Laser, microscopy and wafer-metrology laboratories need a steady surface in ordinary buildings, where footsteps and pumps shake the floor. The product is a pneumatic optical isolation table: a rigid top, carried on air, that keeps floor vibration away from the instruments bolted to it.

Users rearrange their optics weekly. They screw posts into a standard hole grid, set magnetic bases anywhere on the surface and wipe up solvent spills, which must not run into the table. The top should not ring when a stage or shutter moves. It must find its own height again after each change of load and settle safely if the air fails. The laboratory supplies clean, dry air. There is no electrical supply at the table. Installers bring it in with a small hoist.

| Item | Target or limit |
|---|---|
| Volume | 300 a year |
| Cost to make | at most €6,000 |
| Working surface | at least 1,100 x 850 mm |
| Floor bay, controls included | 1,550 x 1,050 mm |
| Working height | 700 to 900 mm |
| Mounting holes | M6 on a 25 mm grid, closed below, at least 20 mm deep |
| Payload | 3,500 N, centred within 150 mm of the table's middle |
| Heaviest single lift | 500 kg |
| Vertical resonance | at most 3 Hz, empty or loaded |
| Floor vibration removed at 10 Hz | at least 80% |
| Return to set height | within 1 mm either way |
| Sinking when air fails | at most 15 mm |
| Adjustment for uneven floor | at least 10 mm either way at each foot |
| Air supply | 4 to 6 bar, through 6 mm tube |
| Accidental downward push on the pressure control | 200 N |

The designer's answer:

**What the floor, the load and the hoist ask**

The payload is 3,500 N. The top comes to about 435 kg, so the springs share 4,270 + 3,500 = 7,770 N. A payload 150 mm off centre moves the common centre of mass by 3,500 x 150 / 7,770 = 68 mm. The worst spring then carries about 2.7 kN.

The whole table weighs about 555 kg, over the hoist's 500 kg. The top must therefore lift off the frame, so it rests loose on the springs.

**A top that is stiff but does not ring**

| Choice | Taken | Rejected, and why |
|---|---|---|
| Top | steel honeycomb sandwich | granite of the same size: 0.172 m³ x 2,800 = 482 kg, just liftable, but 1,728 glued inserts and no hold for magnets |
| Air spring | bought bellows | rolling diaphragm and piston: steadier area, but more precision parts against the cost aim |
| Air reservoir | hollow legs | separate tanks: four more vessels and their pipework |
| Levelling | three zones | one common line cannot resist tilt; four independent valves fight over a plane set by three points |

The top is 1250 x 950 x 145 mm. A 37.5 mm border gives 48 x 36 holes, so one 24-cup moulding, used 72 times, closes them all. Each hole is 22.5 mm deep to its cup floor.

From the top down, the stack is:
- skin 3.9 mm
- cups 20.1
- steel plate 12
- core 56
- core skin 3
- rubber 20
- steel plate 15
- rubber 10
- bottom skin 5

The cells stand upright, 30 mm across, because cells lying on their sides would crush. Each 26 mm of strip uses 34.4 mm of 0.4 mm foil, in rows 15 mm apart, which gives 277 kg/m³. Bending shears the rubber between the lower plates and turns ringing into heat. Along both short ends, a steel bar and a rubber block fill the 50 mm beside the core.

**Getting below 3 Hz**

The bellows is 188 mm across with a 36 mm bulge radius, so its effective diameter is 116 mm and its area 10,568 mm². With 4.5 kg of its own moving metal, each spring carries 1,986 N at full central load and needs 1.9 bar. The worst spring needs 2.6 bar, within the 4 bar supply.

Three things make the stiffness at full load:
- **Trapped air:** each leg holds about 8.7 litres, so 1.4 x 0.289 MPa x 10,568² / 8.7 million = 5 N/mm.
- **Growing area:** I estimate 1.6% a millimetre, so 0.016 x 1,986 = 32 N/mm.
- **Rubber:** about 5 N/mm, also an estimate.

Together, 42 N/mm under 202 kg gives 2.3 Hz. Area growth dominates, so the collars have raised lips from which the bulge hangs free. A 1 mm orifice, 7 mm long, between leg and bellows damps the bounce.

**Holding height with three valves**

Each right leg has its own valve, and the back left valve feeds both left legs. A lever follows the underside of the top through a soft foam pad. It reduces motion 72:18, or 4 to 1. A sinking top pushes a hollow plunger, which opens a poppet and admits air. A high top lets the plunger leave the poppet and vents the leg through its bore. A needle throttle on each leg slows the flow so that the top does not hunt.

**When the air fails, or will not stop**

The top falls 10 mm onto rubber bumpers. A headed sleeve stops the rise at 9 mm. If a valve sticks open at the 6 bar limit, each sleeve holds at most 0.6 x 10,568 = 6.3 kN. A safety valve on the supply line sets that limit.

**Controls clear of the moving rubber**

A port in the flexing bellows wall would not last, and a spring fed past its valve would not level. The supply pipe therefore screws into a steel block welded to the front right leg cap, about 7.5 mm clear of the rubber at float. The regulator hangs on this pipe by a union, so that it can be tightened upright. With 200 N on the rim of the regulator's knob, 80 mm from the inner end of the pipe's thread relief, the stress is 16,000 / 124 mm³ = 129 MPa. The gauge stands out further, and the same push on its rim, at 122 mm, gives 24,400 / 124 = 197 MPa. That could bend a pipe of 303 stainless, with its proof stress of about 190 MPa. The pipe is therefore of aged 17-4PH, with over 500 MPa, though this is dearer to buy and turn.

**Materials and processes at 300 a year**

| Pieces | Material | Process and what it asks |
|---|---|---|
| Top skin | 430 stainless, magnetic | turret punched and tapped, then ground; sheet of 4 mm at most |
| Cup strips | glass-filled PBT | injection moulded, 21,600 a year; even wall, 1° draft |
| Core strips | galvanised foil | sheared and crimped; one bend radius |
| Plates, bottom skin, walls, shelves | steel | laser or plasma cut; stock thicknesses |
| Damping sheets | nitrile rubber | cut flat |
| Wall liners | MDF | sawn |
| Leg tubes, braces | S235 | sawn, coped, welded airtight, powder coated |
| Caps, bases, bosses | S235 | turned; port threads cut after welding |
| Collars | 304 stainless | turned, polished |
| Bead and load plates | 6061-T6 | turned, drilled |
| Valve bodies; levers | 6061-T6 | milled; sawn and drilled |
| Plungers, poppets, orifices | brass | turned |
| Foot stems | 303 stainless | turned |
| Supply pipe | 17-4PH stainless, aged | turned |

The cost aim decides the skin. Thicker sheet would give longer threads, but would mean drilling and tapping 1,728 holes one by one. It also favours one cup mould, bought bellows and legs that double as tanks.

I buy the bellows, regulator, gauge, union, filter, safety valve, throttles, fittings, tube, seals and fasteners.

**Order of assembly**

1. Bond the top face down on a flat table, from skin to bottom skin. The rubber and glue lines absorb the tolerances.
2. Weld the legs, pipe block and braces; leak test and coat them. Add the feet.
3. Build each spring as a cartridge: fold the beads through the collars, screw on both end plates, then fit the stop sleeve and orifice. Screw it into its leg over an O-ring.
4. Mount shelves, valves, pipe, regulator and tubes.
5. Lower the top, connect air and set the height screws.

**Check against the brief**

| Target | Verdict |
|---|---|
| Cost | not shown: parts and work must still be costed against €6,000; served by the skin, cups, bellows and legs |
| Working surface | met: 1250 x 950 mm |
| Bay | met: 1,378 x 953 mm; the gauge stands 128 mm past the top's right end, and a hose elbow 3 mm past its back |
| Height | met: 800 mm, 788 to 812 over the feet's range |
| Holes | met: M6 at 25 mm, 22.5 mm deep, each with a closed cup; whether the cups' glue withstands solvent spills is to be tested |
| Payload | met: 2.6 bar at the worst spring with 3,500 N |
| Heaviest lift | met: about 435 kg |
| Resonance | to be tested with motion as small as the floor's: 2.3 Hz loaded, 2.4 Hz bare; a large bounce raises the bare table to 3.3 Hz, a miss that stays open |
| Isolation at 10 Hz | to be tested: estimated 86 to 91% |
| Return to height | not shown: estimated at 1.0 mm at the worst corner, if each valve holds to 0.3 mm, which leaves nothing for creep of the foam pads; the valves must hold closer or sense further out, and then be tested |
| Sinking | met by calculation: 10 mm plus up to about 2 mm of bumper squeeze |
| Feet | met: 12 mm either way |
| Air | met: 6 mm push-in inlet; the worst spring needs 2.6 bar, and the safety valve opens at 6 bar |
| Push on pressure control | met by calculation: 129 MPa at the knob's rim and 197 MPa at the gauge's, against over 500 MPa proof stress; a sample is still to be loaded |
| Ringing of the top | to be tested |

**Weak spots, some of them to be mended**

- The skin gives an M6 screw only 3.9 turns of thread. The torque these bear, and their wear in weekly use, have to be worked out.
- A large bounce chokes the orifice and cuts off the reservoir. I estimate 3.0 Hz loaded and 3.3 Hz bare while it lasts. The brief's 3 Hz limit names no size of motion, so the bare table misses it here. Either the spring needs a bypass that opens beside the orifice in a large bounce, or the buyer must agree that the limit is for floor vibration only; I have no answer yet. Floor vibration is far smaller. If the floor swings 2 µm and the top four times as much, 0.008 x 2π x 2.4 x 10,568 = 1,270 mm³/s passes the 0.785 mm² bore. That is 1.6 m/s, much too slow to choke it. A wider bore would damp this small motion less.
- The centre of mass must stay inside the triangle of the three zones, whose nearest side is 173 mm from the middle.
- The filter has no water trap and the legs are bare inside, so the air must be dry.
- The top is held only by its weight, so the need for a safe hold is missed. Users must vent the air before removing heavy loads or moving the table. Removable screws must tie the top to the load plates, so that the stop sleeves hold it too; their size and the room to reach them have to be worked out.

**To do next**

The model that follows has nothing yet that ties the top down. All three steps hold up its release, the first two for safety.

1. Settle how the top is held, and check it for sudden unloading and a tilted frame.
2. Load a sample of the supply pipe at the gauge's rim.
3. Settle the large bounce, the return to height, the M6 threads, the cups' glue and the cost, and test the resonance, isolation and ringing.

design.py (build123d, millimetres) builds the pieces and their assembly, and ends with product, the parts list, where each made piece names the folder of its shop programs. Part 1 of 2:

FILE: design.py
"""Pneumatic optical isolation table: a honeycomb top on four self-levelling air springs."""

from math import asin, atan2, cos, degrees, hypot, radians, sin, sqrt, tan

from build123d import *


LENGTH, WIDTH, HEIGHT, TOP_T = 1250, 950, 800, 145
UNDER = HEIGHT - TOP_T
SKIN_SHEET_T, SKIN_T = 4, 3.9
SKIN_R, BOTTOM_T, EDGE_BREAK = 3, 5, 0.3
GRID, BORDER, GRID_HOLE = 25, 37.5, 6  # table holes M6 at 25
COLUMNS, ROWS = round((LENGTH - 2 * BORDER) / GRID) + 1, round((WIDTH - 2 * BORDER) / GRID) + 1
WALL_IN, WALL_T, LINER_T, LINER_GAP = 2, 2, 10, 2  # a board lines each wall
WALL_H = TOP_T - SKIN_T - BOTTOM_T
INNER_L, INNER_W = (size - 2 * (WALL_IN + WALL_T + LINER_T) for size in (LENGTH, WIDTH))
PLATE_L, PLATE_W = INNER_L - 2 * LINER_GAP, INNER_W - 2 * LINER_GAP
UPPER_T, CORE_SKIN_T, DAMPING_T, DAMPING_SHEETS, PLATE_T = 12, 3, 10, 2, 15
# A closed cup under every hole keeps spills out and stands on the solid upper plate
CUP_D, HOLE_DEPTH, CUP_WALL, CUP_DRAFT, CUPS, CUP_FLANGE_W, CUP_FLANGE_T = 12, 22.5, 1.5, 1, 24, 15, 2
CUP_DEPTH = HOLE_DEPTH - SKIN_T
CUP_H = CUP_DEPTH + CUP_WALL
CUP_STRIPS = GridLocations(CUPS * GRID, GRID, COLUMNS // CUPS, ROWS).locations
Z_SKIN, Z_WALL = HEIGHT - SKIN_T, UNDER + BOTTOM_T
Z_UPPER, Z_PLATE = Z_SKIN - CUP_H - UPPER_T, Z_WALL + DAMPING_T
Z_CORE_SKIN = Z_PLATE + PLATE_T + DAMPING_SHEETS * DAMPING_T
Z_CORE = Z_CORE_SKIN + CORE_SKIN_T
CORE_H = round(Z_UPPER - Z_CORE, 1)
STRIP_D, FLANK_PITCH, FLANKS, STRIPS, FOIL_T, FOIL_R = 15, 26, 35, 74, 0.4, 0.8  # cells 30 across, 280 kg/m3
EDGE_W, EDGE_BAR_T = 50, 18
EDGE_X, EDGE_DAMPER_T = (PLATE_L - EDGE_W) / 2, CORE_SKIN_T + CORE_H - EDGE_BAR_T

# Frame; each leg is the reservoir of its air spring
LEG_X, LEG_Y, LEG_D, LEG_WALL = 518, 368, 180, 5
Z_BASE, BASE_D, BASE_T, BASE_R = 76, 176, 12, 5
Z_CAP, CAP_D, CAP_T = 500, 204, 16
PILOT_D, BASE_PILOT_H, CAP_PILOT_H, CAP_RELIEF_D, CAP_THREAD_H = LEG_D - 2 * LEG_WALL - 3, 3, 5, 62, 17
Z_LEG = Z_BASE + BASE_T - BASE_PILOT_H
LEG_H = Z_CAP - CAP_T - Z_LEG
CAP_CIRCLE, CAP_SCREW, CAP_TAP_H, SHELF_ANGLE = 180, 6, 10, 15
CAP_ANGLES = (-105, -SHELF_ANGLE, SHELF_ANGLE, 75)  # the inner two take the valve's shelf
BRACE_W, BRACE_H, BRACE_WALL, BRACE_R, Z_BRACE = 40, 70, 3, 6, 134
CLIP_FROM_LEG, CLIP_LEAD, CLIP_REACH, CLIP_T, CLIP_SCREW, VENT_D = 260, 45, 11, 1.2, 3, 5
CROSSING_X = LEG_X - 115  # a hose crosses under the back brace here
# Air enters each leg through a boss welded into its wall, and a plug drains its floor
Z_PORT, PORT_D, PORT_H, PORT_PILOT_D, PORT_HOLE, DRAIN_AT = 420, 24, 12, 19.5, 20, (60, 0)
G14, G14_PITCH, G14_CORE = 13.16, 1.337, 11.8  # ports G1/4, ISO 228

# Feet
FOOT_D, FOOT_T, FOOT_EDGE = 126, 22, 2
FLANGE_D, FLANGE_T, STEM_D, Z_SHOULDER = 58, 3, 42, 46
STEM_THREAD, FINE_PITCH, RELIEF_W, Z_STEM_TIP, FOOT_TRAVEL, LOCK_NUT_H = 36, 2, 4, 112, 12, 18
PIVOT_D, PIVOT_HOLE, Z_PIVOT_END, FOOT_RECESS_D, FOOT_RECESS_H = 20, 20.5, 4, 32, 8  # the stem turns in the disc
RING_GROOVE_D, RING_GROOVE_W, Z_RING, TOMMY_D, Z_TOMMY = 19, 1.3, 6.5, 12, 36  # circlip DIN 471 20
BOSS_D, BOSS_SEAT_D, BOSS_H, BOSS_TAP_H, BOSS_DRILL_H, BOSS_PLAY = 60, 56, 64, 50, 56, 0.5

# Air spring; heights from the leg cap
BELLOWS_D, BULGE_R, SPRING_H, COLLAR_D, COLLAR_H, COLLAR_EDGE, SEAM_R, MOULD_LINES = 188, 36, 120, 156, 20, 0.5, 0.8, 8
EFFECTIVE_D = BELLOWS_D - 2 * BULGE_R  # 1.9 bar at full load
NECK_D, NECK_R, RUBBER_T = 80, 4, 4
# The bulge hangs free from a raised lip, so that its area changes little as it moves
LIP_ANGLE = degrees(asin(((EFFECTIVE_D - NECK_D) / 2 - NECK_R) / (BULGE_R + NECK_R)))
Z_LIP = SPRING_H / 2 - (BULGE_R + NECK_R) * cos(radians(LIP_ANGLE))
CONE_H = Z_LIP + NECK_R * tan(radians(45 + LIP_ANGLE / 2)) - COLLAR_H
CONE_D = NECK_D + 2 * CONE_H / tan(radians(LIP_ANGLE))
# Each neck ends in a wired bead, 8 a side wider than its collar's bore; six screws squeeze it to a metal stop
BEAD_D, BEAD_H, BEAD_R, SQUEEZE, POCKET_D = 96, 10.5, 1, 1.5, 103
LAND_D, LAND_H, LAND_PLAY, COLLAR_GAP, HOOK_D, HOOK_DEPTH, HOOK_ANGLE = 130, 8, 0.15, 0.3, 6, 8, 120
CLAMP_CIRCLE, CLAMP_SCREWS, CLAMP_SCREW, CLAMP_TAP_H, CLAMP_HEAD_D, CLAMP_SINK_D = 114, 6, 5, 9.5, 11.2, 11.6
Z_STEP, BELLOWS_H = LAND_H + BEAD_H - SQUEEZE, SPRING_H - 2 * LAND_H
LOAD_D, LOAD_T, LOAD_EDGE = 168, UNDER - Z_CAP - SPRING_H, 4
SPIGOT_D, SPIGOT_H, SPIGOT_LEAD = NECK_D - 2 * RUBBER_T + 1.6, 22, 2  # tight in the neck
FALL, RISE = 10, 9  # travel from the floating height
STUD_D, STUD_H, SEAL_D, SEAL_CORD, SEAL_H = 60, 18, 71, 3, 2.3
TOWER_BORE, LIP_HOLE, LIP_T, BREATHER_D, BUMPER_D, BUMPER_HOLE, BUMPER_T = 46, 26, 10, 8, 66, 30, 10
TOWER_H = SPRING_H - SPIGOT_H - FALL - BUMPER_T
SLEEVE_D, SLEEVE_HEAD_D, SLEEVE_HEAD_T, SLEEVE_HOLE, STOP_SCREW, STOP_SCREW_L, STOP_TAP_H = 16, 36, 6, 11, 10, 65, 24
SLEEVE_H = FALL + BUMPER_T + LIP_T + RISE + SLEEVE_HEAD_T
JET_THREAD, JET_T, JET_D, JET_PINS, JET_PIN_D, JET_PIN_H = 48, 7, 1, 30, 4.2, 4  # the orifice holds the peak at 2.3 to 2.4 Hz to about 4 times

# Levelling valves under the top, on three legs; the third also feeds the fourth leg. Heights from the shelf
SHELF_T, SHELF_BORE, SHELF_HOLE, SHELF_MARGIN, SHELF_R, VALVE_REACH = 8, 160, 20, 8, 3, 120
VALVE_L, VALVE_W, VALVE_H, FORK_X, FORK_H, FORK_GAP = 50, 25, 96, 11, 128, 10.6
Z_SUPPLY, Z_SEAT, Z_OUTLET, SEAT_D, SEAT_T, GUIDE_D, PASSAGE_D, PORT_TAP_H, PORT_DRILL_H = 35, 75, 80.5, 5.6, 2, 8, 3, 13, 15.5
VALVE_SCREW, VALVE_SCREWS_X, VALVE_TAP_H, GUIDE_MOUTH, MOUTH_ANGLE = 5, 18, 14, 9, 60
PIN_X, Z_PIN, PIN_D, PIN_L, PIN_SEAT, PIN_EYE = 18, 122, 4, 24, 3.98, 4.1
LEVER_S, LEVER_TAIL, LEVER_ARM, LEVER_END, HEIGHT_SCREW, HEIGHT_SCREW_L, HEIGHT_HEAD_H = 10, 6, 72, 8, 6, 25, 4
FORK_FLOOR, FORK_RELIEF, FORK_RELIEF_X, FORK_R = 115.8, 113, 20, 3  # the floor stops the lever's tail; the relief lets its tip sink 20
PAD_D, PAD_H = 10, 6  # a foam pad on each height screw keeps the frame's vibration out of the top
PLUNGER_D, PLUNGER_L = GUIDE_D - 0.05, Z_PIN - LEVER_S / 2 - Z_SEAT
NOSE_D, NOSE_L, HEAD_D, HEAD_T, HEAD_CONE, PIP_D = 4.8, 11, 12, 4, 2, 3
GLAND_D, GLAND_W, GLAND_AT, EXHAUST_D, EXHAUST_L, EXHAUST_HOLE, EXHAUST_AT = 5.6, 2, 13.5, 3.2, 24.5, 2, 23
POPPET_AF, POPPET_H, POPPET_PEG_D, POPPET_PEG_H, DISC_D, DISC_T, DISC_BOSS_H = 10, 20, 8, 4, 7.5, 0.5, 1
FITTING_L, FITTING_AF, FITTING_HEX_H, FITTING_D, FITTING_H, ELBOW_H, ELBOW_REACH, INSERT, PLUG_L = 7, 16, 5.5, 12, 19, 14.5, 21, 17, 10
POPPET_SPRING = dict(wire=0.8, outer=10, active_coils=14, free_length=58, fitted_length=Z_SEAT - DISC_T - POPPET_H - FITTING_L)
PLUNGER_SPRING = dict(wire=0.9, outer=12, active_coils=5, free_length=30, fitted_length=Z_SEAT + PLUNGER_L - HEAD_T - VALVE_H)
TUBE_D, TUBE_BORE, TUBE_BEND, TWIN_PITCH = 6, 4, 20, 14

# Regulator and gauge. The boss of their pipe stands on the leg cap, clear of the rubber at full fall and sway
Z_PIPE, BLOCK_W, BLOCK_GAP, BLOCK_R, BLOCK_IN, BLOCK_HEEL, BLOCK_OUT, Z_KNEE = SPRING_H / 2, 26, 8, 8, 84, 96, 115, 45
PIPE_D, PIPE_L = 18, 17
PIPE_BORE, PIPE_TAP_H, PIPE_DRILL_H, PIPE_RELIEF_D, PIPE_RELIEF_W, PIPE_LEAD = 6, 9.1, 11.2, 11.2, 2, 0.9
FEED_X, FEED_THREAD, FEED_L, FEED_TAP_H, FEED_DRILL_H, FEED_BORE = 107, 5, 3.5, 4.8, 6.1, 2  # outlet to the valves
PIPE_PITCH, PIPE_THREAD_L, SOCKET_D, SOCKET_MOUTH, SOCKET_H, SOCKET_ANGLE = 1.5, 10, 12, 14.3, 7, 24  # cone ISO 8434-1 L12, M18 x 1.5
SOCKET_CONE_H = (SOCKET_MOUTH - SOCKET_D) / 2 / tan(radians(SOCKET_ANGLE / 2))
UNION_AF, UNION_NUT_L, UNION_LAP, UNION_D, UNION_L, UNION_STUD_L = 22, 16, 9, 20, 26, 10
REGULATOR_D, REGULATOR_PORT, BONNET_D, Z_KNOB, KNOB_D, KNOB_H, KNOB_FLUTES, KNOB_TURNS = 36, 20, 26, 48, 48, 38, 18, 6
GAUGE_D, GAUGE_NECK, GAUGE_DEPTH, BEZEL_W, GAUGE_SWEEP, GAUGE_ANGLE = 75, 8, 28, 4, 270, -40
FILTER_D, FILTER_L = 20, 32  # ahead of the regulator

# Places. Legs: front right, back right, back left, front left, each with its x toward the place of a valve
LEGS = [Location((x * LEG_X, y * LEG_Y, 0), turn) for x, y, turn in [(1, -1, 135), (1, 1, 145), (-1, 1, 315), (-1, -1, 45)]]
BRACES = [Location((x * LEG_X, y * LEG_Y, Z_BRACE), turn) for x, y, turn in [(1, 0, 90), (-1, 0, 270), (0, 1, 180), (0, -1, 0)]]
ON_SHELF = Pos(VALVE_REACH, 0) * Rot(0, 0, -90)
VALVES = [leg * Pos(0, 0, Z_CAP + SHELF_T) * ON_SHELF * Rot(0, 0, turn) for leg, turn in zip(LEGS, (0, 0, 180))]
SUPPLY, OUTLET = Pos(VALVE_L / 2, 0, Z_SUPPLY) * Rot(0, 90, 0), Pos(-VALVE_L / 2, 0, Z_OUTLET) * Rot(0, -90, 180)
# Three legs have their port under their valve's outlet, and the fourth beside the left brace
OUTLET_Y = VALVE_L / 2 + ELBOW_H
PORT_ANGLE = degrees(atan2(OUTLET_Y, VALVE_REACH))
TUBES = [leg * Rot(0, 0, turn) for leg, turn in zip(LEGS, (PORT_ANGLE, PORT_ANGLE, -PORT_ANGLE, 65))]
PORT = Pos(LEG_D / 2, 0, Z_PORT) * Rot(0, 90, 180)
THROTTLE = PORT * Pos(0, 0, PORT_H)
THROTTLES = [place * THROTTLE * Rot(0, 0, turn) for place, turn in zip(TUBES, (0, 0, 0, 180))]
BLOCK = Pos(LEG_X, -LEG_Y, Z_CAP)
PIPE_PORT, FEED_PORT = Pos(BLOCK_OUT, 0, Z_PIPE) * Rot(0, 90, 0), Pos(FEED_X, BLOCK_W / 2, Z_PIPE) * Rot(-90, 0, 90)
Z_TUBE = Z_BRACE - CLIP_T - TUBE_D / 2
CLEARANCE = {3: 3.4, 5: 5.8, 6: 6.6}
TAP_DRILL = {3: 2.5, 5: 4.2, 6: 5, 10: 8.5}
FLIP = Rot(180, 0, 0)
CUT = Mode.SUBTRACT


def polar(r, angle):
    return r * cos(radians(angle)), r * sin(radians(angle))


def spot(place, x=0, y=0, z=0):
    return (place * Pos(x, y, z)).position


def rod(d, low, high, mode=Mode.ADD):
    with Locations((0, 0, (low + high) / 2)):
        Cylinder(d / 2, high - low, mode=mode)


def hexagon(across, low, high, mode=Mode.ADD):
    add(extrude(Face(Wire.make_polygon([(*polar(across / sqrt(3), a), low) for a in range(0, 360, 60)])), high - low, (0, 0, 1), mode=Mode.PRIVATE), mode=mode)


def drilled(d, depth):
    """A blind hole down from the current place, ending in the drill's point."""
    point = d / 2 / tan(radians(59))
    rod(d, -depth, 0, CUT)
    with Locations((0, 0, -depth - point / 2)):
        Cone(0, d / 2, point, mode=CUT)


def tapped(size, depth):
    rod(size, -depth, 0, CUT)
    drilled(TAP_DRILL[size], depth + 2 * (size - TAP_DRILL[size]))


def rims(part, *places):
    """The circular edges at these (diameter, height) pairs."""
    return [e for e in part.edges().filter_by(GeomType.CIRCLE) for d, z in places if abs(2 * e.radius - d) < 0.01 and (e.arc_center - Vector(0, 0, z)).length < 0.01]


def slab(length, width, thickness, radius=0):
    with BuildPart() as piece:
        with BuildSketch():
            RectangleRounded(length, width, radius) if radius else Rectangle(length, width)
        extrude(amount=thickness)
    return piece.part


def ring(outer, inner, height):
    with BuildPart() as piece:
        rod(outer, 0, height)
        if inner:
            rod(inner, 0, height, CUT)
    return piece.part


def make_top_skin():
    outline = RectangleRounded(LENGTH, WIDTH, SKIN_R).wire()
    holes = [place * Wire.make_circle(GRID_HOLE / 2) for place in GridLocations(GRID, GRID, COLUMNS, ROWS)]
    with BuildPart() as skin:
        extrude(Face(outline, holes), SKIN_T, clean=False)
    return skin.part


def make_upper_plate():
    return slab(PLATE_L, PLATE_W, UPPER_T, SKIN_R)


def make_cup_strip():
    height = CUP_H - CUP_FLANGE_T
    bottom = CUP_D / 2 - tan(radians(CUP_DRAFT)) * height
    with BuildPart() as strip:
        with BuildSketch(Plane.XY.offset(height)):
            SlotCenterToCenter((CUPS - 1) * GRID, CUP_FLANGE_W)
        extrude(amount=CUP_FLANGE_T)
        with GridLocations(GRID, 0, CUPS, 1):
            with Locations((0, 0, height / 2)):
                Cone(bottom, CUP_D / 2, height)
            with Locations((0, 0, CUP_H - CUP_DEPTH / 2)):
                Cone(bottom - CUP_WALL, CUP_D / 2 - CUP_WALL, CUP_DEPTH, mode=CUT)
    return strip.part


def core_corners():
    """Corners of the foil's middle line: a row of half hexagons."""
    swing = (STRIP_D - FOIL_T) / 2
    run = swing / tan(radians(60))
    bends = [((k - FLANKS // 2) * FLANK_PITCH + side * run, side * swing * (-1) ** k) for k in range(FLANKS) for side in (-1, 1)]
    return [(-PLATE_W / 2, bends[0][1]), *bends, (PLATE_W / 2, bends[-1][1])]


def make_core_strip():
    with BuildPart() as strip:
        with BuildSketch():
            with BuildLine():
                FilletPolyline(core_corners(), radius=FOIL_R + FOIL_T / 2)
            trace(line_width=FOIL_T)
        extrude(amount=CORE_H / 2, both=True)
    return strip.part


def make_core_skin():
    return slab(STRIPS * STRIP_D + 4, PLATE_W, CORE_SKIN_T, SKIN_R)


def make_inner_plate():
    return slab(PLATE_L, PLATE_W, PLATE_T, SKIN_R)


def make_damping_sheet():
    return slab(PLATE_L, PLATE_W, DAMPING_T, SKIN_R)


def make_edge_bar():
    return slab(EDGE_W, PLATE_W, EDGE_BAR_T)


def make_edge_damper():
    return slab(EDGE_W, PLATE_W, EDGE_DAMPER_T)


def make_bottom_skin():
    with BuildPart() as skin:
        add(slab(LENGTH, WIDTH, BOTTOM_T, SKIN_R))
        chamfer(skin.edges().filter_by(Plane.XY), EDGE_BREAK)
    return skin.part


def make_long_liner():
    return slab(INNER_L + 2 * LINER_T, WALL_H, LINER_T)


def make_short_liner():
    return slab(INNER_W, WALL_H, LINER_T)


def make_long_wall():
    with BuildPart() as wall:
        add(slab(LENGTH - 2 * WALL_IN, WALL_H, WALL_T))
        chamfer(wall.edges().filter_by(Axis.Y), EDGE_BREAK)
    return wall.part


def make_short_wall():
    return slab(INNER_W + 2 * LINER_T, WALL_H, WALL_T)


def make_leg_tube():
    with BuildPart() as leg:
        add(ring(LEG_D, LEG_D - 2 * LEG_WALL, LEG_H))
        chamfer(rims(leg, (LEG_D, 0), (LEG_D, LEG_H)), EDGE_BREAK)
        with Locations(Pos(0, 0, -Z_LEG) * PORT):
            rod(PORT_HOLE, -2 * LEG_WALL, 0, CUT)
    return leg.part


def make_port_boss():
    with BuildPart() as boss:
        rod(PORT_D, 0, PORT_H)
        rod(PORT_PILOT_D, -LEG_WALL, 0)
        chamfer(rims(boss, (PORT_D, PORT_H)), 0.5)
        rod(G14, -LEG_WALL, PORT_H, CUT)
    return boss.part


def make_leg_cap():
    with BuildPart() as cap:
        rod(CAP_D, -CAP_T, 0)
        rod(PILOT_D, -CAP_T - CAP_PILOT_H, -CAP_T)
        rod(STUD_D, -CAP_T - CAP_PILOT_H, 0, CUT)
        rod(CAP_RELIEF_D, -CAP_T - CAP_PILOT_H, -CAP_THREAD_H, CUT)
        rod(SEAL_D, -SEAL_H, 0, CUT)
        chamfer(rims(cap, (CAP_D, 0), (CAP_D, -CAP_T)), 1)
        with Locations(*[polar(CAP_CIRCLE / 2, a) for a in CAP_ANGLES]):
            tapped(CAP_SCREW, CAP_TAP_H)
    return cap.part


def make_leg_base():
    with BuildPart() as base:
        rod(BASE_D, 0, BASE_T - BASE_PILOT_H)
        rod(PILOT_D, 0, BASE_T)
        fillet(rims(base, (BASE_D, 0)), BASE_R)
        rod(BOSS_SEAT_D, 0, BASE_T, CUT)
        with Locations(DRAIN_AT):
            rod(G14, 0, BASE_T, CUT)
    return base.part


def make_foot_boss():
    with BuildPart() as boss:
        rod(BOSS_SEAT_D - BOSS_PLAY, 0, BASE_T)
        rod(BOSS_D, BASE_T, BOSS_H)
        chamfer(rims(boss, (BOSS_D, BOSS_H)), 1)
        rod(STEM_THREAD, 0, BOSS_TAP_H, CUT)
        rod(STEM_THREAD - FINE_PITCH, 0, BOSS_DRILL_H, CUT)
    return boss.part


def clip_holes(half_span):
    return [(side * (half_span - CLIP_FROM_LEG), CLIP_REACH) for side in (-1, 1)] + [(CLIP_REACH - CROSSING_X, 0)] * (half_span == LEG_X)


def brace(half_span):
    with BuildPart() as bar:
        with BuildSketch(Plane.YZ):
            with Locations((0, BRACE_H / 2)):
                RectangleRounded(BRACE_W, BRACE_H, BRACE_R)
                RectangleRounded(BRACE_W - 2 * BRACE_WALL, BRACE_H - 2 * BRACE_WALL, BRACE_R - BRACE_WALL, mode=CUT)
        extrude(amount=half_span, both=True)
        with GridLocations(2 * half_span, 0, 2, 1):
            rod(LEG_D, 0, BRACE_H, CUT)
        with Locations(*clip_holes(half_span)):
            rod(CLIP_SCREW, 0, BRACE_WALL, CUT)
        rod(VENT_D, 0, BRACE_WALL, CUT)
    return bar.part


def make_long_brace():
    return brace(LEG_X)


def make_short_brace():
    return brace(LEG_Y)


def make_foot_disc():
    with BuildPart() as disc:
        rod(FOOT_D, 0, FOOT_T)
        chamfer(rims(disc, (FOOT_D, 0), (FOOT_D, FOOT_T)), FOOT_EDGE)
        rod(PIVOT_HOLE, 0, FOOT_T, CUT)
        rod(FOOT_RECESS_D, 0, FOOT_RECESS_H, CUT)
    return disc.part


def make_foot_stem():
    with BuildPart() as stem:
        rod(PIVOT_D, Z_PIVOT_END, FOOT_T)
        rod(PIVOT_D, Z_RING, Z_RING + RING_GROOVE_W, CUT)
        rod(RING_GROOVE_D, Z_RING, Z_RING + RING_GROOVE_W)
        rod(FLANGE_D, FOOT_T, FOOT_T + FLANGE_T)
        rod(STEM_D, FOOT_T, Z_SHOULDER)
        rod(STEM_THREAD - 1.5 * FINE_PITCH, Z_SHOULDER, Z_SHOULDER + RELIEF_W)
        rod(STEM_THREAD, Z_SHOULDER + RELIEF_W, Z_STEM_TIP)
        chamfer(rims(stem, (STEM_THREAD, Z_STEM_TIP)), FINE_PITCH)
        chamfer(rims(stem, (FLANGE_D, FOOT_T + FLANGE_T)), 1)
        chamfer(rims(stem, (PIVOT_D, Z_PIVOT_END)), 0.5)
        with Locations(Pos(0, 0, Z_TOMMY) * Rot(0, 90, 0)):
            Hole(TOMMY_D / 2, STEM_D)
    return stem.part


def make_collar():
    with BuildPart() as collar:
        rod(COLLAR_D, COLLAR_GAP, COLLAR_H)
        with Locations((0, 0, COLLAR_H + CONE_H / 2)):
            Cone(CONE_D / 2, NECK_D / 2, CONE_H)
        rod(NECK_D, 0, COLLAR_H + CONE_H, CUT)
        rod(POCKET_D, 0, Z_STEP, CUT)
        rod(LAND_D, 0, LAND_H, CUT)
        fillet(rims(collar, (NECK_D, COLLAR_H + CONE_H)), NECK_R)
        fillet(rims(collar, (NECK_D, Z_STEP)), BEAD_R)
        chamfer(rims(collar, (COLLAR_D, COLLAR_H), (COLLAR_D, COLLAR_GAP)), COLLAR_EDGE)
        with Locations(Pos(0, 0, LAND_H) * FLIP), PolarLocations(CLAMP_CIRCLE / 2, CLAMP_SCREWS):
            tapped(CLAMP_SCREW, CLAMP_TAP_H)
        with Locations(Pos(0, COLLAR_D / 2, COLLAR_H / 2) * Rot(-90, 0, 0)):  # for the hook spanner that screws the spring to its leg
            drilled(HOOK_D, HOOK_DEPTH)
    return collar.part


def bead_seat(plate, back, top):
    """The land under a bead, the spigot inside it, and the holes of the collar's screws."""
    rod(LAND_D - LAND_PLAY, 0, LAND_H)
    rod(SPIGOT_D, 0, top)
    chamfer(rims(plate, (SPIGOT_D, top)), SPIGOT_LEAD)
    with Locations(Pos(0, 0, back) * FLIP), PolarLocations(CLAMP_CIRCLE / 2, CLAMP_SCREWS):
        rod(CLEARANCE[CLAMP_SCREW], back - LAND_H, 0, CUT)
        with Locations((0, 0, -CLAMP_SINK_D / 4)):
            Cone(0, CLAMP_SINK_D / 2, CLAMP_SINK_D / 2, mode=CUT)


def make_bead_plate():
    with BuildPart() as plate:
        bead_seat(plate, 0, TOWER_H)
        rod(STUD_D - 1.5 * FINE_PITCH, -RELIEF_W, 0)
        rod(STUD_D, -STUD_H, -RELIEF_W)
        chamfer(rims(plate, (STUD_D, -STUD_H)), FINE_PITCH)
        rod(TOWER_BORE, -STUD_H, TOWER_H - LIP_T, CUT)
        rod(LIP_HOLE, 0, TOWER_H, CUT)
        rod(JET_THREAD, -STUD_H, JET_T - STUD_H + 2 * FINE_PITCH, CUT)
        with Locations(Pos(0, 0, TOWER_H / 2) * Rot(0, 90, 0)):
            rod(BREATHER_D, 0, SPIGOT_D, CUT)
    return plate.part


def make_load_plate():  # fitted with its spigot down; the top rests on it loose
    with BuildPart() as plate:
        rod(LOAD_D, -LOAD_T, 0)
        bead_seat(plate, -LOAD_T, SPIGOT_H)
        chamfer(rims(plate, (LOAD_D, 0)), LOAD_EDGE)
        chamfer(rims(plate, (LOAD_D, -LOAD_T)), 1)
        with Locations((0, 0, SPIGOT_H)):
            tapped(STOP_SCREW, STOP_TAP_H)
    return plate.part


def make_bumper():
    return ring(BUMPER_D, BUMPER_HOLE, BUMPER_T)


def make_stop_sleeve():
    with BuildPart() as sleeve:
        rod(SLEEVE_HEAD_D, 0, SLEEVE_HEAD_T)
        rod(SLEEVE_D, 0, SLEEVE_H)
        rod(SLEEVE_HOLE, 0, SLEEVE_H, CUT)
    return sleeve.part


def make_orifice():
    with BuildPart() as jet:
        rod(JET_THREAD, -JET_T, 0)
        chamfer(rims(jet, (JET_THREAD, 0)), 1)
        rod(JET_D, -JET_T, 0, CUT)
        with GridLocations(JET_PINS, 0, 2, 1):
            drilled(JET_PIN_D, JET_PIN_H)
    return jet.part


def make_valve_shelf():
    corners = [spot(ON_SHELF, side * (VALVE_L / 2 + SHELF_R), VALVE_W / 2 + SHELF_R) for side in (1, -1)]
    with BuildPart() as plate:
        with BuildSketch() as flat:
            Polygon((0, 0), polar(CAP_D / 2, -SHELF_ANGLE - SHELF_MARGIN), *corners, polar(CAP_D / 2, SHELF_ANGLE + SHELF_MARGIN), align=None)
            Circle(SHELF_BORE / 2, mode=CUT)
            fillet(flat.vertices(), SHELF_R)
            with Locations(*[polar(CAP_CIRCLE / 2, side * SHELF_ANGLE) for side in (-1, 1)]):
                Circle(CLEARANCE[CAP_SCREW] / 2, mode=CUT)
            with Locations(ON_SHELF):
                Circle(SHELF_HOLE / 2, mode=CUT)
                with GridLocations(2 * VALVE_SCREWS_X, 0, 2, 1):
                    Circle(CLEARANCE[VALVE_SCREW] / 2, mode=CUT)
        extrude(amount=SHELF_T)
    return plate.part


def make_valve_body():
    corner = (Align.MAX, Align.CENTER, Align.MIN)
    with BuildPart() as body:
        with Locations((VALVE_L / 2, 0, 0)):
            Box(VALVE_L, VALVE_W, VALVE_H, align=corner)
            Box(VALVE_L / 2 - FORK_X, VALVE_W, FORK_H, align=corner)
        with Locations((VALVE_L / 2, 0, FORK_FLOOR)):
            Box(VALVE_L, FORK_GAP, FORK_H, align=corner, mode=CUT)
        with BuildSketch(Plane.XY.offset(FORK_RELIEF)):
            RectangleRounded(2 * FORK_RELIEF_X, FORK_GAP, FORK_R)
        extrude(amount=FORK_H, mode=CUT)
        with Locations((0, 0, VALVE_H)):
            CounterSinkHole(GUIDE_D / 2, GUIDE_MOUTH / 2, VALVE_H - Z_SEAT - SEAT_T, MOUTH_ANGLE)
        rod(SEAT_D, 0, VALVE_H, CUT)
        rod(G14_CORE, 0, Z_SEAT, CUT)
        rod(G14, 0, PORT_TAP_H, CUT)
        with Locations(FLIP), GridLocations(2 * VALVE_SCREWS_X, 0, 2, 1):
            tapped(VALVE_SCREW, VALVE_TAP_H)
        with Locations(SUPPLY, OUTLET):
            rod(G14, -PORT_TAP_H, 0, CUT)
            rod(G14_CORE, -PORT_DRILL_H, 0, CUT)
            rod(PASSAGE_D, -VALVE_L / 2, 0, CUT)
        with Locations(Pos(PIN_X, 0, Z_PIN) * Rot(90, 0, 0)):
            Hole(PIN_SEAT / 2, VALVE_W)
    return body.part


def make_valve_lever():
    with BuildPart() as lever:
        with Locations((LEVER_TAIL, 0, 0)):
            Box(LEVER_TAIL + LEVER_ARM + LEVER_END, LEVER_S, LEVER_S, align=(Align.MAX, Align.CENTER, Align.CENTER))
        with Locations(Rot(90, 0, 0)):
            Hole(PIN_EYE / 2, LEVER_S)
        with Locations((-LEVER_ARM, 0, 0)):
            Hole(HEIGHT_SCREW / 2, LEVER_S)
    return lever.part


def make_plunger():  # hollow: it vents the leg when it leaves the poppet
    with BuildPart() as plunger:
        rod(NOSE_D, 0, NOSE_L)
        rod(PLUNGER_D, NOSE_L, PLUNGER_L - HEAD_T)
        rod(PLUNGER_D, GLAND_AT, GLAND_AT + GLAND_W, CUT)
        rod(GLAND_D, GLAND_AT, GLAND_AT + GLAND_W)
        rod(HEAD_D, PLUNGER_L - HEAD_T, PLUNGER_L - HEAD_CONE)
        with Locations((0, 0, PLUNGER_L - HEAD_CONE / 2)):
            Cone(HEAD_D / 2, PIP_D / 2, HEAD_CONE)
        chamfer(rims(plunger, (PLUNGER_D, NOSE_L)), 0.5)
        with Locations(FLIP):
            drilled(EXHAUST_D, EXHAUST_L)
        with Locations(Pos(0, 0, EXHAUST_AT) * Rot(90, 0, 0)):
            Hole(EXHAUST_HOLE / 2, PLUNGER_D)
    return plunger.part


def make_poppet():  # its corners guide it and the air passes its flats
    with BuildPart() as poppet:
        hexagon(POPPET_AF, -POPPET_H, -DISC_BOSS_H)
        rod(DISC_D, -DISC_BOSS_H, 0)
        rod(POPPET_PEG_D, -POPPET_H - POPPET_PEG_H, -POPPET_H)
    return poppet.part


def make_seat_disc():  # thin and hard (90 Shore A), so that each valve holds its height to 0.3
    return ring(DISC_D, 0, DISC_T)


def coil(spring):
    return ring(spring["outer"], spring["outer"] - 2 * spring["wire"], spring["fitted_length"])


def make_poppet_spring():
    return coil(POPPET_SPRING)


def make_plunger_spring():
    return coil(PLUNGER_SPRING)


def pipe_block_side():
    """The outline of the pipe's block, from the spring's axis: it follows the bulge and leans out from its foot."""
    top, hollow = Z_PIPE + BLOCK_W / 2, BULGE_R + BLOCK_GAP
    with BuildSketch(mode=Mode.PRIVATE) as side:
        Polygon((BLOCK_IN, 0), (BLOCK_HEEL, 0), (BLOCK_OUT, Z_KNEE), (BLOCK_OUT, top), (BLOCK_IN, top), align=None)
        with Locations((EFFECTIVE_D / 2, Z_PIPE)):
            Circle(hollow, mode=CUT)
            Rectangle(hollow, hollow, align=Align.MIN, mode=CUT)
    return side.face()


def make_pipe_block():
    with BuildPart() as block:
        extrude(Plane.XZ * pipe_block_side(), BLOCK_W / 2, both=True)
        fillet(block.edges().filter_by(Axis.X).group_by(Axis.Z)[-1], BLOCK_R)
        with Locations(PIPE_PORT):
            rod(G14, -PIPE_TAP_H, 0, CUT)
            rod(G14_CORE, -PIPE_DRILL_H, 0, CUT)
        with Locations(FEED_PORT):
            rod(FEED_THREAD, -FEED_TAP_H, 0, CUT)
            rod(TAP_DRILL[FEED_THREAD], -FEED_DRILL_H, 0, CUT)
            rod(FEED_BORE, -BLOCK_W / 2, 0, CUT)
    return block.part


def make_supply_pipe():  # a key in its hexagon bore draws it tight against the block
    with BuildPart() as pipe:
        rod(PIPE_D, 0, PIPE_L)
        rod(PIPE_RELIEF_D, -PIPE_RELIEF_W, 0)
        rod(G14, -FITTING_L, -PIPE_RELIEF_W)
        chamfer(rims(pipe, (G14, -FITTING_L), (PIPE_D, PIPE_L)), PIPE_LEAD)
        hexagon(PIPE_BORE, -FITTING_L, PIPE_L, CUT)
        rod(SOCKET_D, PIPE_L - SOCKET_H, PIPE_L, CUT)
        with Locations((0, 0, PIPE_L - SOCKET_CONE_H / 2)):
            Cone(SOCKET_D / 2, SOCKET_MOUTH / 2, SOCKET_CONE_H, mode=CUT)
    return pipe.part


# Bought parts
def bellows_face(inset):
    """Half the section inside the bellows' outer skin, or inside a line inset from it."""
    neck = NECK_D / 2 - inset
    with BuildSketch(Plane.XZ, mode=Mode.PRIVATE) as section:
        with Locations((EFFECTIVE_D / 2, BELLOWS_H / 2)):
            Circle(BULGE_R - inset)
        Rectangle(neck, BELLOWS_H, align=Align.MIN)
        fillet([v for v in section.vertices() if abs(v.X - neck) < 0.01 and 0 < v.Y < BELLOWS_H], NECK_R + inset)
    return section.sketch


def make_bellows():  # its two cord plies, and the steel cable in each bead that they turn round, are not drawn
    with BuildPart() as bellows:
        revolve(bellows_face(0), Axis.Z)
        with Locations((0, 0, BELLOWS_H / 2)):
            Torus(BELLOWS_D / 2 - SEAM_R / 3, SEAM_R)
            with PolarLocations(EFFECTIVE_D / 2, MOULD_LINES, 9):
                Torus(BULGE_R - SEAM_R / 2, 0.8 * SEAM_R, major_angle=150, rotation=(90, 0, -75), align=None)
        for z in (0, BELLOWS_H - BEAD_H):
            rod(BEAD_D, z, z + BEAD_H)
            fillet(rims(bellows, (BEAD_D, z), (BEAD_D, z + BEAD_H)), RUBBER_T)
        revolve(bellows_face(RUBBER_T), Axis.Z, mode=CUT)
    return bellows.part


def make_union_nut():  # only the nut turns, so the regulator goes on upright
    with BuildPart() as union:
        hexagon(UNION_AF, 0, UNION_NUT_L)
        with Locations((0, 0, UNION_NUT_L / 2)):
            Sphere(0.65 * UNION_AF, mode=Mode.INTERSECT)
        rod(PIPE_D, 0, UNION_NUT_L - 3, CUT)
        rod(SOCKET_D + 0.2, 0, UNION_NUT_L, CUT)
    return union.part


def make_union_stem():
    with BuildPart() as union:
        with Locations((0, 0, UNION_LAP - SOCKET_CONE_H / 2)):
            Cone(SOCKET_D / 2, SOCKET_MOUTH / 2, SOCKET_CONE_H)
        rod(SOCKET_MOUTH, UNION_LAP, UNION_NUT_L - 3)
        rod(PIPE_D - 2, UNION_NUT_L - 5.5, UNION_NUT_L - 3)
        rod(SOCKET_D, UNION_LAP, UNION_L)
        rod(UNION_D, UNION_NUT_L + 1.5, UNION_L - 5)
        hexagon(19, UNION_L - 5, UNION_L)
        rod(G14, UNION_L, UNION_L + UNION_STUD_L)
        rod(PIPE_BORE, 0, UNION_L + UNION_STUD_L, CUT)
    return union.part


REGULATOR_PORTS = [Rot(0, 0, a) * Pos(REGULATOR_PORT, 0, 0) * Rot(0, 90, 0) for a in (GAUGE_ANGLE, 90, 180)]  # gauge, inlet, outlet


def make_regulator_body():
    with BuildPart() as body:
        rod(REGULATOR_D, -REGULATOR_D / 2, Z_KNOB - REGULATOR_PORT)
        fillet(body.edges().filter_by(GeomType.CIRCLE), 4)
        rod(BONNET_D, 0, Z_KNOB + KNOB_H / 2)
        with Locations(*REGULATOR_PORTS):
            rod(UNION_AF, -REGULATOR_PORT / 2, 0)
            rod(G14, -PORT_TAP_H, 0, CUT)
            rod(PIPE_BORE, -REGULATOR_PORT, 0, CUT)
    return body.part


def make_regulator_knob():
    with BuildPart() as knob:
        rod(KNOB_D, 0, KNOB_H)
        fillet(knob.edges().filter_by(GeomType.CIRCLE), 3)
        with PolarLocations(KNOB_D / 2 + 1, KNOB_FLUTES):
            rod(5, 0, KNOB_H, CUT)
        rod(BONNET_D + 0.2, 0, KNOB_H / 2, CUT)
    return knob.part


Z_DIAL = GAUGE_NECK + GAUGE_DEPTH - 6


def make_gauge_case():
    with BuildPart() as case:
        rod(GAUGE_D - 2, GAUGE_NECK, Z_DIAL)
        fillet(rims(case, (GAUGE_D - 2, GAUGE_NECK)), 4)
        hexagon(FITTING_AF, 0, GAUGE_NECK)
        rod(G14, -UNION_STUD_L, 0)
        rod(2.5, -UNION_STUD_L, 0, CUT)
    return case.part


def make_gauge_bezel():
    with BuildPart() as bezel:
        rod(GAUGE_D, Z_DIAL - 2, GAUGE_NECK + GAUGE_DEPTH)
        rod(GAUGE_D - 2, 0, Z_DIAL, CUT)
        fillet(rims(bezel, (GAUGE_D, GAUGE_NECK + GAUGE_DEPTH)), 2)
        rod(GAUGE_D - 2 * BEZEL_W, Z_DIAL, GAUGE_NECK + GAUGE_DEPTH, CUT)
    return bezel.part


def make_gauge_dial():
    with BuildPart() as dial:
        with BuildSketch(Plane.XY.offset(Z_DIAL)):
            Circle(GAUGE_D / 2 - BEZEL_W)
            for count, length, width in [(51, 2.5, 0.4), (11, 5, 0.9)]:
                with PolarLocations(GAUGE_D / 2 - BEZEL_W - 2.5 - length / 2, count, (360 - GAUGE_SWEEP) / 2, GAUGE_SWEEP, endpoint=True):
                    Rectangle(length, width, mode=CUT)
        extrude(amount=0.5)
        rod(2, Z_DIAL, Z_DIAL + 2.5)
    return dial.part


def make_gauge_pointer():
    with BuildPart() as pointer:
        with BuildSketch(Plane.XY.offset(Z_DIAL + 1)):
            Polygon((-13, -2), (28, -0.3), (28, 0.3), (-13, 2), align=None, rotation=(GAUGE_SWEEP - 360) / 2)
            Circle(3.5)
            Circle(1.03, mode=CUT)
        extrude(amount=1)
    return pointer.part


def make_gauge_window():
    return ring(GAUGE_D - 2 * BEZEL_W, 0, 1.5)


def make_fitting():
    with BuildPart() as fitting:
        hexagon(FITTING_AF, 0, FITTING_HEX_H)
        rod(G14, -FITTING_L, 0)
        rod(FITTING_D, 0, FITTING_H)
        rod(TUBE_BORE, -FITTING_L, FITTING_H, CUT)
        rod(TUBE_D, FITTING_H - INSERT, FITTING_H, CUT)
    return fitting.part


def make_elbow(outlets=1, thread=G14, stud=FITTING_L, across=FITTING_AF):
    last = ELBOW_H + (outlets - 1) * TWIN_PITCH
    with BuildPart() as elbow:
        hexagon(across, 0, FITTING_HEX_H)
        rod(thread, -stud, 0)
        rod(min(FITTING_D + 1, across - 1), 0, last + FITTING_D / 2 + 0.4)
        with Locations(*[Pos(0, 0, ELBOW_H + k * TWIN_PITCH) * Rot(0, 90, 0) for k in range(outlets)]):
            rod(FITTING_D, 0, ELBOW_REACH)
            rod(TUBE_BORE, 0, ELBOW_REACH, CUT)
            rod(TUBE_D, ELBOW_REACH - INSERT, ELBOW_REACH, CUT)
        rod(min(TUBE_BORE + 0.2, thread / 2), -stud, last + TUBE_BORE / 2 + 0.2, CUT)
    return elbow.part


def make_throttle():  # set so that the top rises at about 1 mm/s and doesn't hunt
    elbow, top = make_elbow(), ELBOW_H + FITTING_D / 2
    with BuildPart() as throttle:
        add(elbow)
        hexagon(8, top, top + 3)
        rod(4, top, top + 5)
        rod(8, top + 5, top + 10)
    return throttle.part


def make_safety_valve():
    with BuildPart() as valve:
        hexagon(FITTING_AF, 0, 10)
        rod(G14, -FITTING_L, 0)
        rod(15, 0, 32)
        rod(6, 32, 40)
        rod(PIPE_BORE, -FITTING_L, 8, CUT)
        with Locations(Pos(0, 0, 16) * Rot(0, 90, 0)):
            Hole(2.5, 8)
    return valve.part


def make_filter():
    with BuildPart() as can:
        hexagon(FITTING_AF, 0, FITTING_HEX_H)
        rod(G14, -FITTING_L, 0)
        rod(FILTER_D, FITTING_HEX_H, FILTER_L)
        rod(G14, FILTER_L - PORT_TAP_H, FILTER_L, CUT)
        rod(PIPE_BORE, -FITTING_L, FILTER_L, CUT)
    return can.part


def make_plug():
    with BuildPart() as plug:
        rod(G14, -PLUG_L, 0)
        hexagon(7, -5, 0, CUT)
    return plug.part


def tube(*points):
    path = FilletPolyline(points, radius=TUBE_BEND).wire()
    with BuildPart() as hose:
        with BuildSketch(Plane(path @ 0, z_dir=path % 0)):
            Circle(TUBE_D / 2)
            Circle(TUBE_BORE / 2, mode=CUT)
        sweep(path=path)
    return hose.part


def in_elbow(place, out=ELBOW_REACH - INSERT):
    return spot(place, out, 0, ELBOW_H)


def at_height(point, z=Z_TUBE):
    return Vector(point.X, point.Y, z)


def under_brace(place, half_span):
    return [at_height(spot(place, side * (half_span - CLIP_FROM_LEG + CLIP_LEAD))) for side in (-1, 1)]


def in_fitting(place):
    return spot(place, z=FITTING_H - INSERT)


def along_brace(start, way, end):
    """A hose that drops beside one leg, runs in the clips under a brace and rises beside the next leg."""
    return tube(start, at_height(start), *way, at_height(end), end)


def make_feed_hose():  # supply from the pipe's block to the first valve
    start, port = in_elbow(BLOCK * FEED_PORT), VALVES[0] * SUPPLY
    return tube(start, at_height(start, Z_CAP + 2 * TUBE_D), spot(port, z=3 * TUBE_BEND), in_fitting(port))


def make_side_hose():  # supply from the first valve to the second
    crossing = [Vector(CROSSING_X, LEG_Y + side * CLIP_LEAD, Z_TUBE) for side in (-1, 1)]
    return along_brace(in_fitting(VALVES[0] * FLIP), under_brace(BRACES[0], LEG_Y) + crossing, in_fitting(VALVES[1] * FLIP))


def make_back_hose():  # supply from the second valve to the third
    return along_brace(in_elbow(VALVES[1] * SUPPLY), under_brace(BRACES[2], LEG_X), in_fitting(VALVES[2] * FLIP))


def make_left_hose():  # from the third valve to the fourth leg
    return along_brace(in_elbow(VALVES[2] * OUTLET * Pos(0, 0, TWIN_PITCH)), under_brace(BRACES[1], LEG_Y), in_elbow(THROTTLES[3]))


def make_leg_hose():  # from a valve down to the throttle on its leg
    start = Vector(hypot(VALVE_REACH, OUTLET_Y), 0, in_elbow(VALVES[0] * OUTLET).Z)
    return tube(start, at_height(start, Z_CAP + 2 * TUBE_BEND), in_elbow(THROTTLE, 2 * TUBE_BEND), in_elbow(THROTTLE))


def make_clip():
    with BuildPart() as clip:
        with BuildSketch(Plane.XZ):
            Rectangle(CLIP_REACH + 5, 2 * CLIP_T, align=Align.MIN)
            with Locations((0, CLIP_T + TUBE_D / 2)):
                Circle(TUBE_D / 2 + CLIP_T)
                Circle(TUBE_D / 2, mode=CUT)
        extrude(amount=5, both=True)
        with Locations((CLIP_REACH, 0)):
            Hole(CLEARANCE[CLIP_SCREW] / 2)
    return clip.part


def make_circlip():
    inner, back, lug, gap, eye = RING_GROOVE_D / 2, 2.6, 4, 3.6, 2
    across = (gap + lug) / 2
    with BuildPart() as circlip:
        with BuildSketch() as flat:
            with Locations((0, 0.2 * back)):
                Circle(inner + 0.8 * back)
            with Locations((-across, -0.6 * inner), (across, -0.6 * inner)):
                Rectangle(lug, inner + lug, align=(Align.CENTER, Align.MAX))
            Circle(inner + lug, mode=Mode.INTERSECT)
            Circle(inner, mode=CUT)
            Rectangle(gap, inner + 2 * lug, align=(Align.CENTER, Align.MAX), mode=CUT)
            fillet(flat.vertices(), 0.15 * back)
            with Locations(*[(x, -sqrt((inner + lug - eye) ** 2 - across**2)) for x in (-across, across)]):
                Circle(eye / 2, mode=CUT)
        extrude(amount=1.2)
    return circlip.part


def cap_screw(d, length, head, key):
    with BuildPart() as screw:
        rod(d, -length, 0)
        rod(head, 0, d)
        hexagon(key, 0.45 * d, d, CUT)
    return screw.part


def sunk_screw(length):
    with BuildPart() as screw:
        rod(CLAMP_SCREW, -length, 0)
        with Locations((0, 0, -CLAMP_HEAD_D / 4)):
            Cone(0, CLAMP_HEAD_D / 2, CLAMP_HEAD_D / 2)
        hexagon(3, -2.2, 0, CUT)
    return screw.part


def hex_screw(length):
    with BuildPart() as screw:
        rod(HEIGHT_SCREW, -length, 0)
        chamfer(rims(screw, (HEIGHT_SCREW, -length)), 0.6)
        hexagon(10, 0, HEIGHT_HEAD_H)
    return screw.part


def nut(d, across, height):
    with BuildPart() as piece:
        hexagon(across, 0, height)
        rod(d, 0, height, CUT)
    return piece.part


def o_ring(bore, cord):
    return Torus((bore + cord) / 2, cord / 2)

if __name__ == "__main__":
    top_skin, upper_plate, cup_strip, core_strip, core_skin = make_top_skin(), make_upper_plate(), make_cup_strip(), make_core_strip(), make_core_skin()
    damping_sheet, inner_plate, edge_bar, edge_damper = make_damping_sheet(), make_inner_plate(), make_edge_bar(), make_edge_damper()
    long_liner, short_liner, long_wall, short_wall = make_long_liner(), make_short_liner(), make_long_wall(), make_short_wall()
    leg_tube, leg_cap, leg_base, foot_boss, port_boss = make_leg_tube(), make_leg_cap(), make_leg_base(), make_foot_boss(), make_port_boss()
    long_brace, short_brace = make_long_brace(), make_short_brace()
    foot_disc, foot_stem, circlip, lock_nut = make_foot_disc(), make_foot_stem(), make_circlip(), nut(STEM_THREAD, 55, LOCK_NUT_H)
    bellows, collar, bead_plate, load_plate, bumper = make_bellows(), make_collar(), make_bead_plate(), make_load_plate(), make_bumper()
    lower_screw, upper_screw = sunk_screw(16), sunk_screw(50)
    stop_sleeve, stop_screw, orifice = make_stop_sleeve(), cap_screw(STOP_SCREW, STOP_SCREW_L, 16, 8), make_orifice()
    cap_seal, plunger_seal = o_ring(SEAL_D - 2 * SEAL_CORD, SEAL_CORD), o_ring(5.5, 1.5)
    valve_shelf, valve_body, lever, plunger, poppet, seat_disc = make_valve_shelf(), make_valve_body(), make_valve_lever(), make_plunger(), make_poppet(), make_seat_disc()
    poppet_spring, plunger_spring, pin = make_poppet_spring(), make_plunger_spring(), ring(PIN_D, 0, PIN_L)
    height_screw, height_nut, pad = hex_screw(HEIGHT_SCREW_L), nut(HEIGHT_SCREW, 10, 5.2), ring(PAD_D, 0, PAD_H)
    shelf_screw, valve_screw, clip_screw = hex_screw(16), cap_screw(VALVE_SCREW, 20, 8.5, 4), cap_screw(CLIP_SCREW, 6, 5.5, 2.5)
    fitting, elbow, throttle, plug, clip, leg_hose = make_fitting(), make_elbow(), make_throttle(), make_plug(), make_clip(), make_leg_hose()

    caps = [leg * Pos(0, 0, Z_CAP) for leg in LEGS]
    lower = [Location(cap.position, HOOK_ANGLE - 90) for cap in caps]
    upper = [end * Pos(0, 0, SPRING_H) * Rot(0, 180, 0) for end in lower]
    clamp_screws = [place * Pos(0, 0, (CLAMP_SINK_D - CLAMP_HEAD_D) / 2) * FLIP for place in PolarLocations(CLAMP_CIRCLE / 2, CLAMP_SCREWS)]
    feet = [Location(leg.position, 30) for leg in LEGS]
    sensors = [v * Pos(PIN_X - LEVER_ARM, 0, UNDER - Z_CAP - SHELF_T - PAD_H) for v in VALVES]
    pipe, feed = BLOCK * PIPE_PORT, BLOCK * FEED_PORT
    union = pipe * Pos(0, 0, PIPE_L - UNION_LAP)
    regulator = union * Pos(0, 0, UNION_L + REGULATOR_PORT) * Rot(0, -90, 0)
    gauge, intake = regulator * REGULATOR_PORTS[0], regulator * REGULATOR_PORTS[1]
    z_sheets = [Z_CORE_SKIN - k * DAMPING_T for k in range(1, DAMPING_SHEETS + 1)] + [Z_WALL]
    edges = [Rot(0, 0, a) * Pos(EDGE_X, 0, Z_CORE_SKIN) for a in (0, 180)]
    long_sides = [Rot(0, 0, a) * Pos(0, -INNER_W / 2, Z_WALL + WALL_H / 2) * Rot(90, 0, 0) for a in (0, 180)]
    short_sides = [Rot(0, 0, a) * Pos(0, -INNER_L / 2, Z_WALL + WALL_H / 2) * Rot(90, 0, 0) for a in (90, 270)]
    clips = [place * Pos(side * (half - CLIP_FROM_LEG), 0, 0) * Rot(0, 0, 90) * FLIP for place, half in zip(BRACES, (LEG_Y, LEG_Y, LEG_X)) for side in (-1, 1)]
    clips.append(BRACES[2] * Pos(-CROSSING_X, 0, 0) * FLIP)
    fittings = [*[v * FLIP for v in VALVES], VALVES[0] * SUPPLY, intake * Pos(0, 0, FILTER_L)]
    elbows = [VALVES[0] * OUTLET, VALVES[1] * OUTLET, VALVES[1] * SUPPLY]
    z_sleeve = SPRING_H - SPIGOT_H - SLEEVE_H

    assembly = Compound(children=[
        *[place * Pos(0, 0, Z_LEG) * leg_tube for place in TUBES],  # Leg tube
        *[place * PORT * port_boss for place in TUBES],  # Port boss
        *[cap * leg_cap for cap in caps],  # Leg cap
        *[leg * Pos(0, 0, Z_BASE) * leg_base for leg in LEGS],  # Leg base
        *[leg * Pos(0, 0, Z_BASE) * foot_boss for leg in LEGS],  # Foot boss
        *[place * short_brace for place in BRACES[:2]],  # Short brace
        *[place * long_brace for place in BRACES[2:]],  # Long brace
        *[foot * foot_disc for foot in feet],  # Foot disc
        *[foot * foot_stem for foot in feet],  # Foot stem
        *[foot * Pos(0, 0, Z_RING) * circlip for foot in feet],  # Circlip
        *[foot * Pos(0, 0, Z_BASE - LOCK_NUT_H) * lock_nut for foot in feet],  # Lock nut
        *[cap * Pos(0, 0, -SEAL_H / 2) * cap_seal for cap in caps],  # Cap seal
        *[end * bead_plate for end in lower],  # Bead plate
        *[cap * Pos(0, 0, -STUD_H) * FLIP * orifice for cap in caps],  # Orifice
        *[cap * Pos(0, 0, TOWER_H) * bumper for cap in caps],  # Bumper
        *[cap * Pos(0, 0, LAND_H) * bellows for cap in caps],  # Bellows
        *[end * collar for end in lower + upper],  # Collar
        *[end * load_plate for end in upper],  # Load plate
        *[end * place * lower_screw for end in lower for place in clamp_screws],  # Lower screw
        *[end * Pos(0, 0, -LOAD_T) * place * upper_screw for end in upper for place in clamp_screws],  # Upper screw
        *[cap * Pos(0, 0, z_sleeve) * stop_sleeve for cap in caps],  # Stop sleeve
        *[cap * Pos(0, 0, z_sleeve) * FLIP * stop_screw for cap in caps],  # Stop screw
        Pos(0, 0, UNDER) * make_bottom_skin(),  # Bottom skin-1
        Pos(0, 0, Z_PLATE) * inner_plate,  # Inner plate-1
        *[Pos(0, 0, z) * damping_sheet for z in z_sheets],  # Damping sheet
        Pos(0, 0, Z_CORE_SKIN) * core_skin,  # Core skin-1
        *[Pos((k - (STRIPS - 1) / 2) * STRIP_D, 0, Z_CORE + CORE_H / 2) * Rot(0, 180 * k, 90) * core_strip for k in range(STRIPS)],  # Core strip
        *[edge * edge_bar for edge in edges],  # Edge bar
        *[edge * Pos(0, 0, EDGE_BAR_T) * edge_damper for edge in edges],  # Edge damper
        Pos(0, 0, Z_UPPER) * upper_plate,  # Upper plate-1
        *[place * Pos(0, 0, Z_SKIN - CUP_H) * cup_strip for place in CUP_STRIPS],  # Cup strip
        *[side * long_liner for side in long_sides],  # Long liner
        *[side * short_liner for side in short_sides],  # Short liner
        *[side * Pos(0, 0, LINER_T) * long_wall for side in long_sides],  # Long wall
        *[side * Pos(0, 0, LINER_T) * short_wall for side in short_sides],  # Short wall
        Pos(0, 0, Z_SKIN) * top_skin,  # Top skin-1
        *[cap * valve_shelf for cap in caps[:3]],  # Valve shelf
        *[cap * Pos(*polar(CAP_CIRCLE / 2, side * SHELF_ANGLE), SHELF_T) * shelf_screw for cap in caps[:3] for side in (-1, 1)],  # Shelf screw
        *[v * valve_body for v in VALVES],  # Valve body
        *[v * Pos(side * VALVE_SCREWS_X, 0, -SHELF_T) * FLIP * valve_screw for v in VALVES for side in (-1, 1)],  # Valve screw
        *[v * Pos(0, 0, Z_SEAT - DISC_T) * poppet for v in VALVES],  # Poppet
        *[v * Pos(0, 0, Z_SEAT - DISC_T) * seat_disc for v in VALVES],  # Seat disc
        *[v * Pos(0, 0, FITTING_L) * poppet_spring for v in VALVES],  # Poppet spring
        *[v * Pos(0, 0, Z_SEAT) * plunger for v in VALVES],  # Plunger
        *[v * Pos(0, 0, Z_SEAT + GLAND_AT + GLAND_W / 2) * plunger_seal for v in VALVES],  # Plunger seal
        *[v * Pos(0, 0, VALVE_H) * plunger_spring for v in VALVES],  # Plunger spring
        *[v * Pos(PIN_X, 0, Z_PIN) * lever for v in VALVES],  # Valve lever
        *[v * Pos(PIN_X, PIN_L / 2, Z_PIN) * Rot(90, 0, 0) * pin for v in VALVES],  # Lever pin
        *[place * Pos(0, 0, -HEIGHT_HEAD_H) * height_screw for place in sensors],  # Height screw
        *[place * pad for place in sensors],  # Height pad
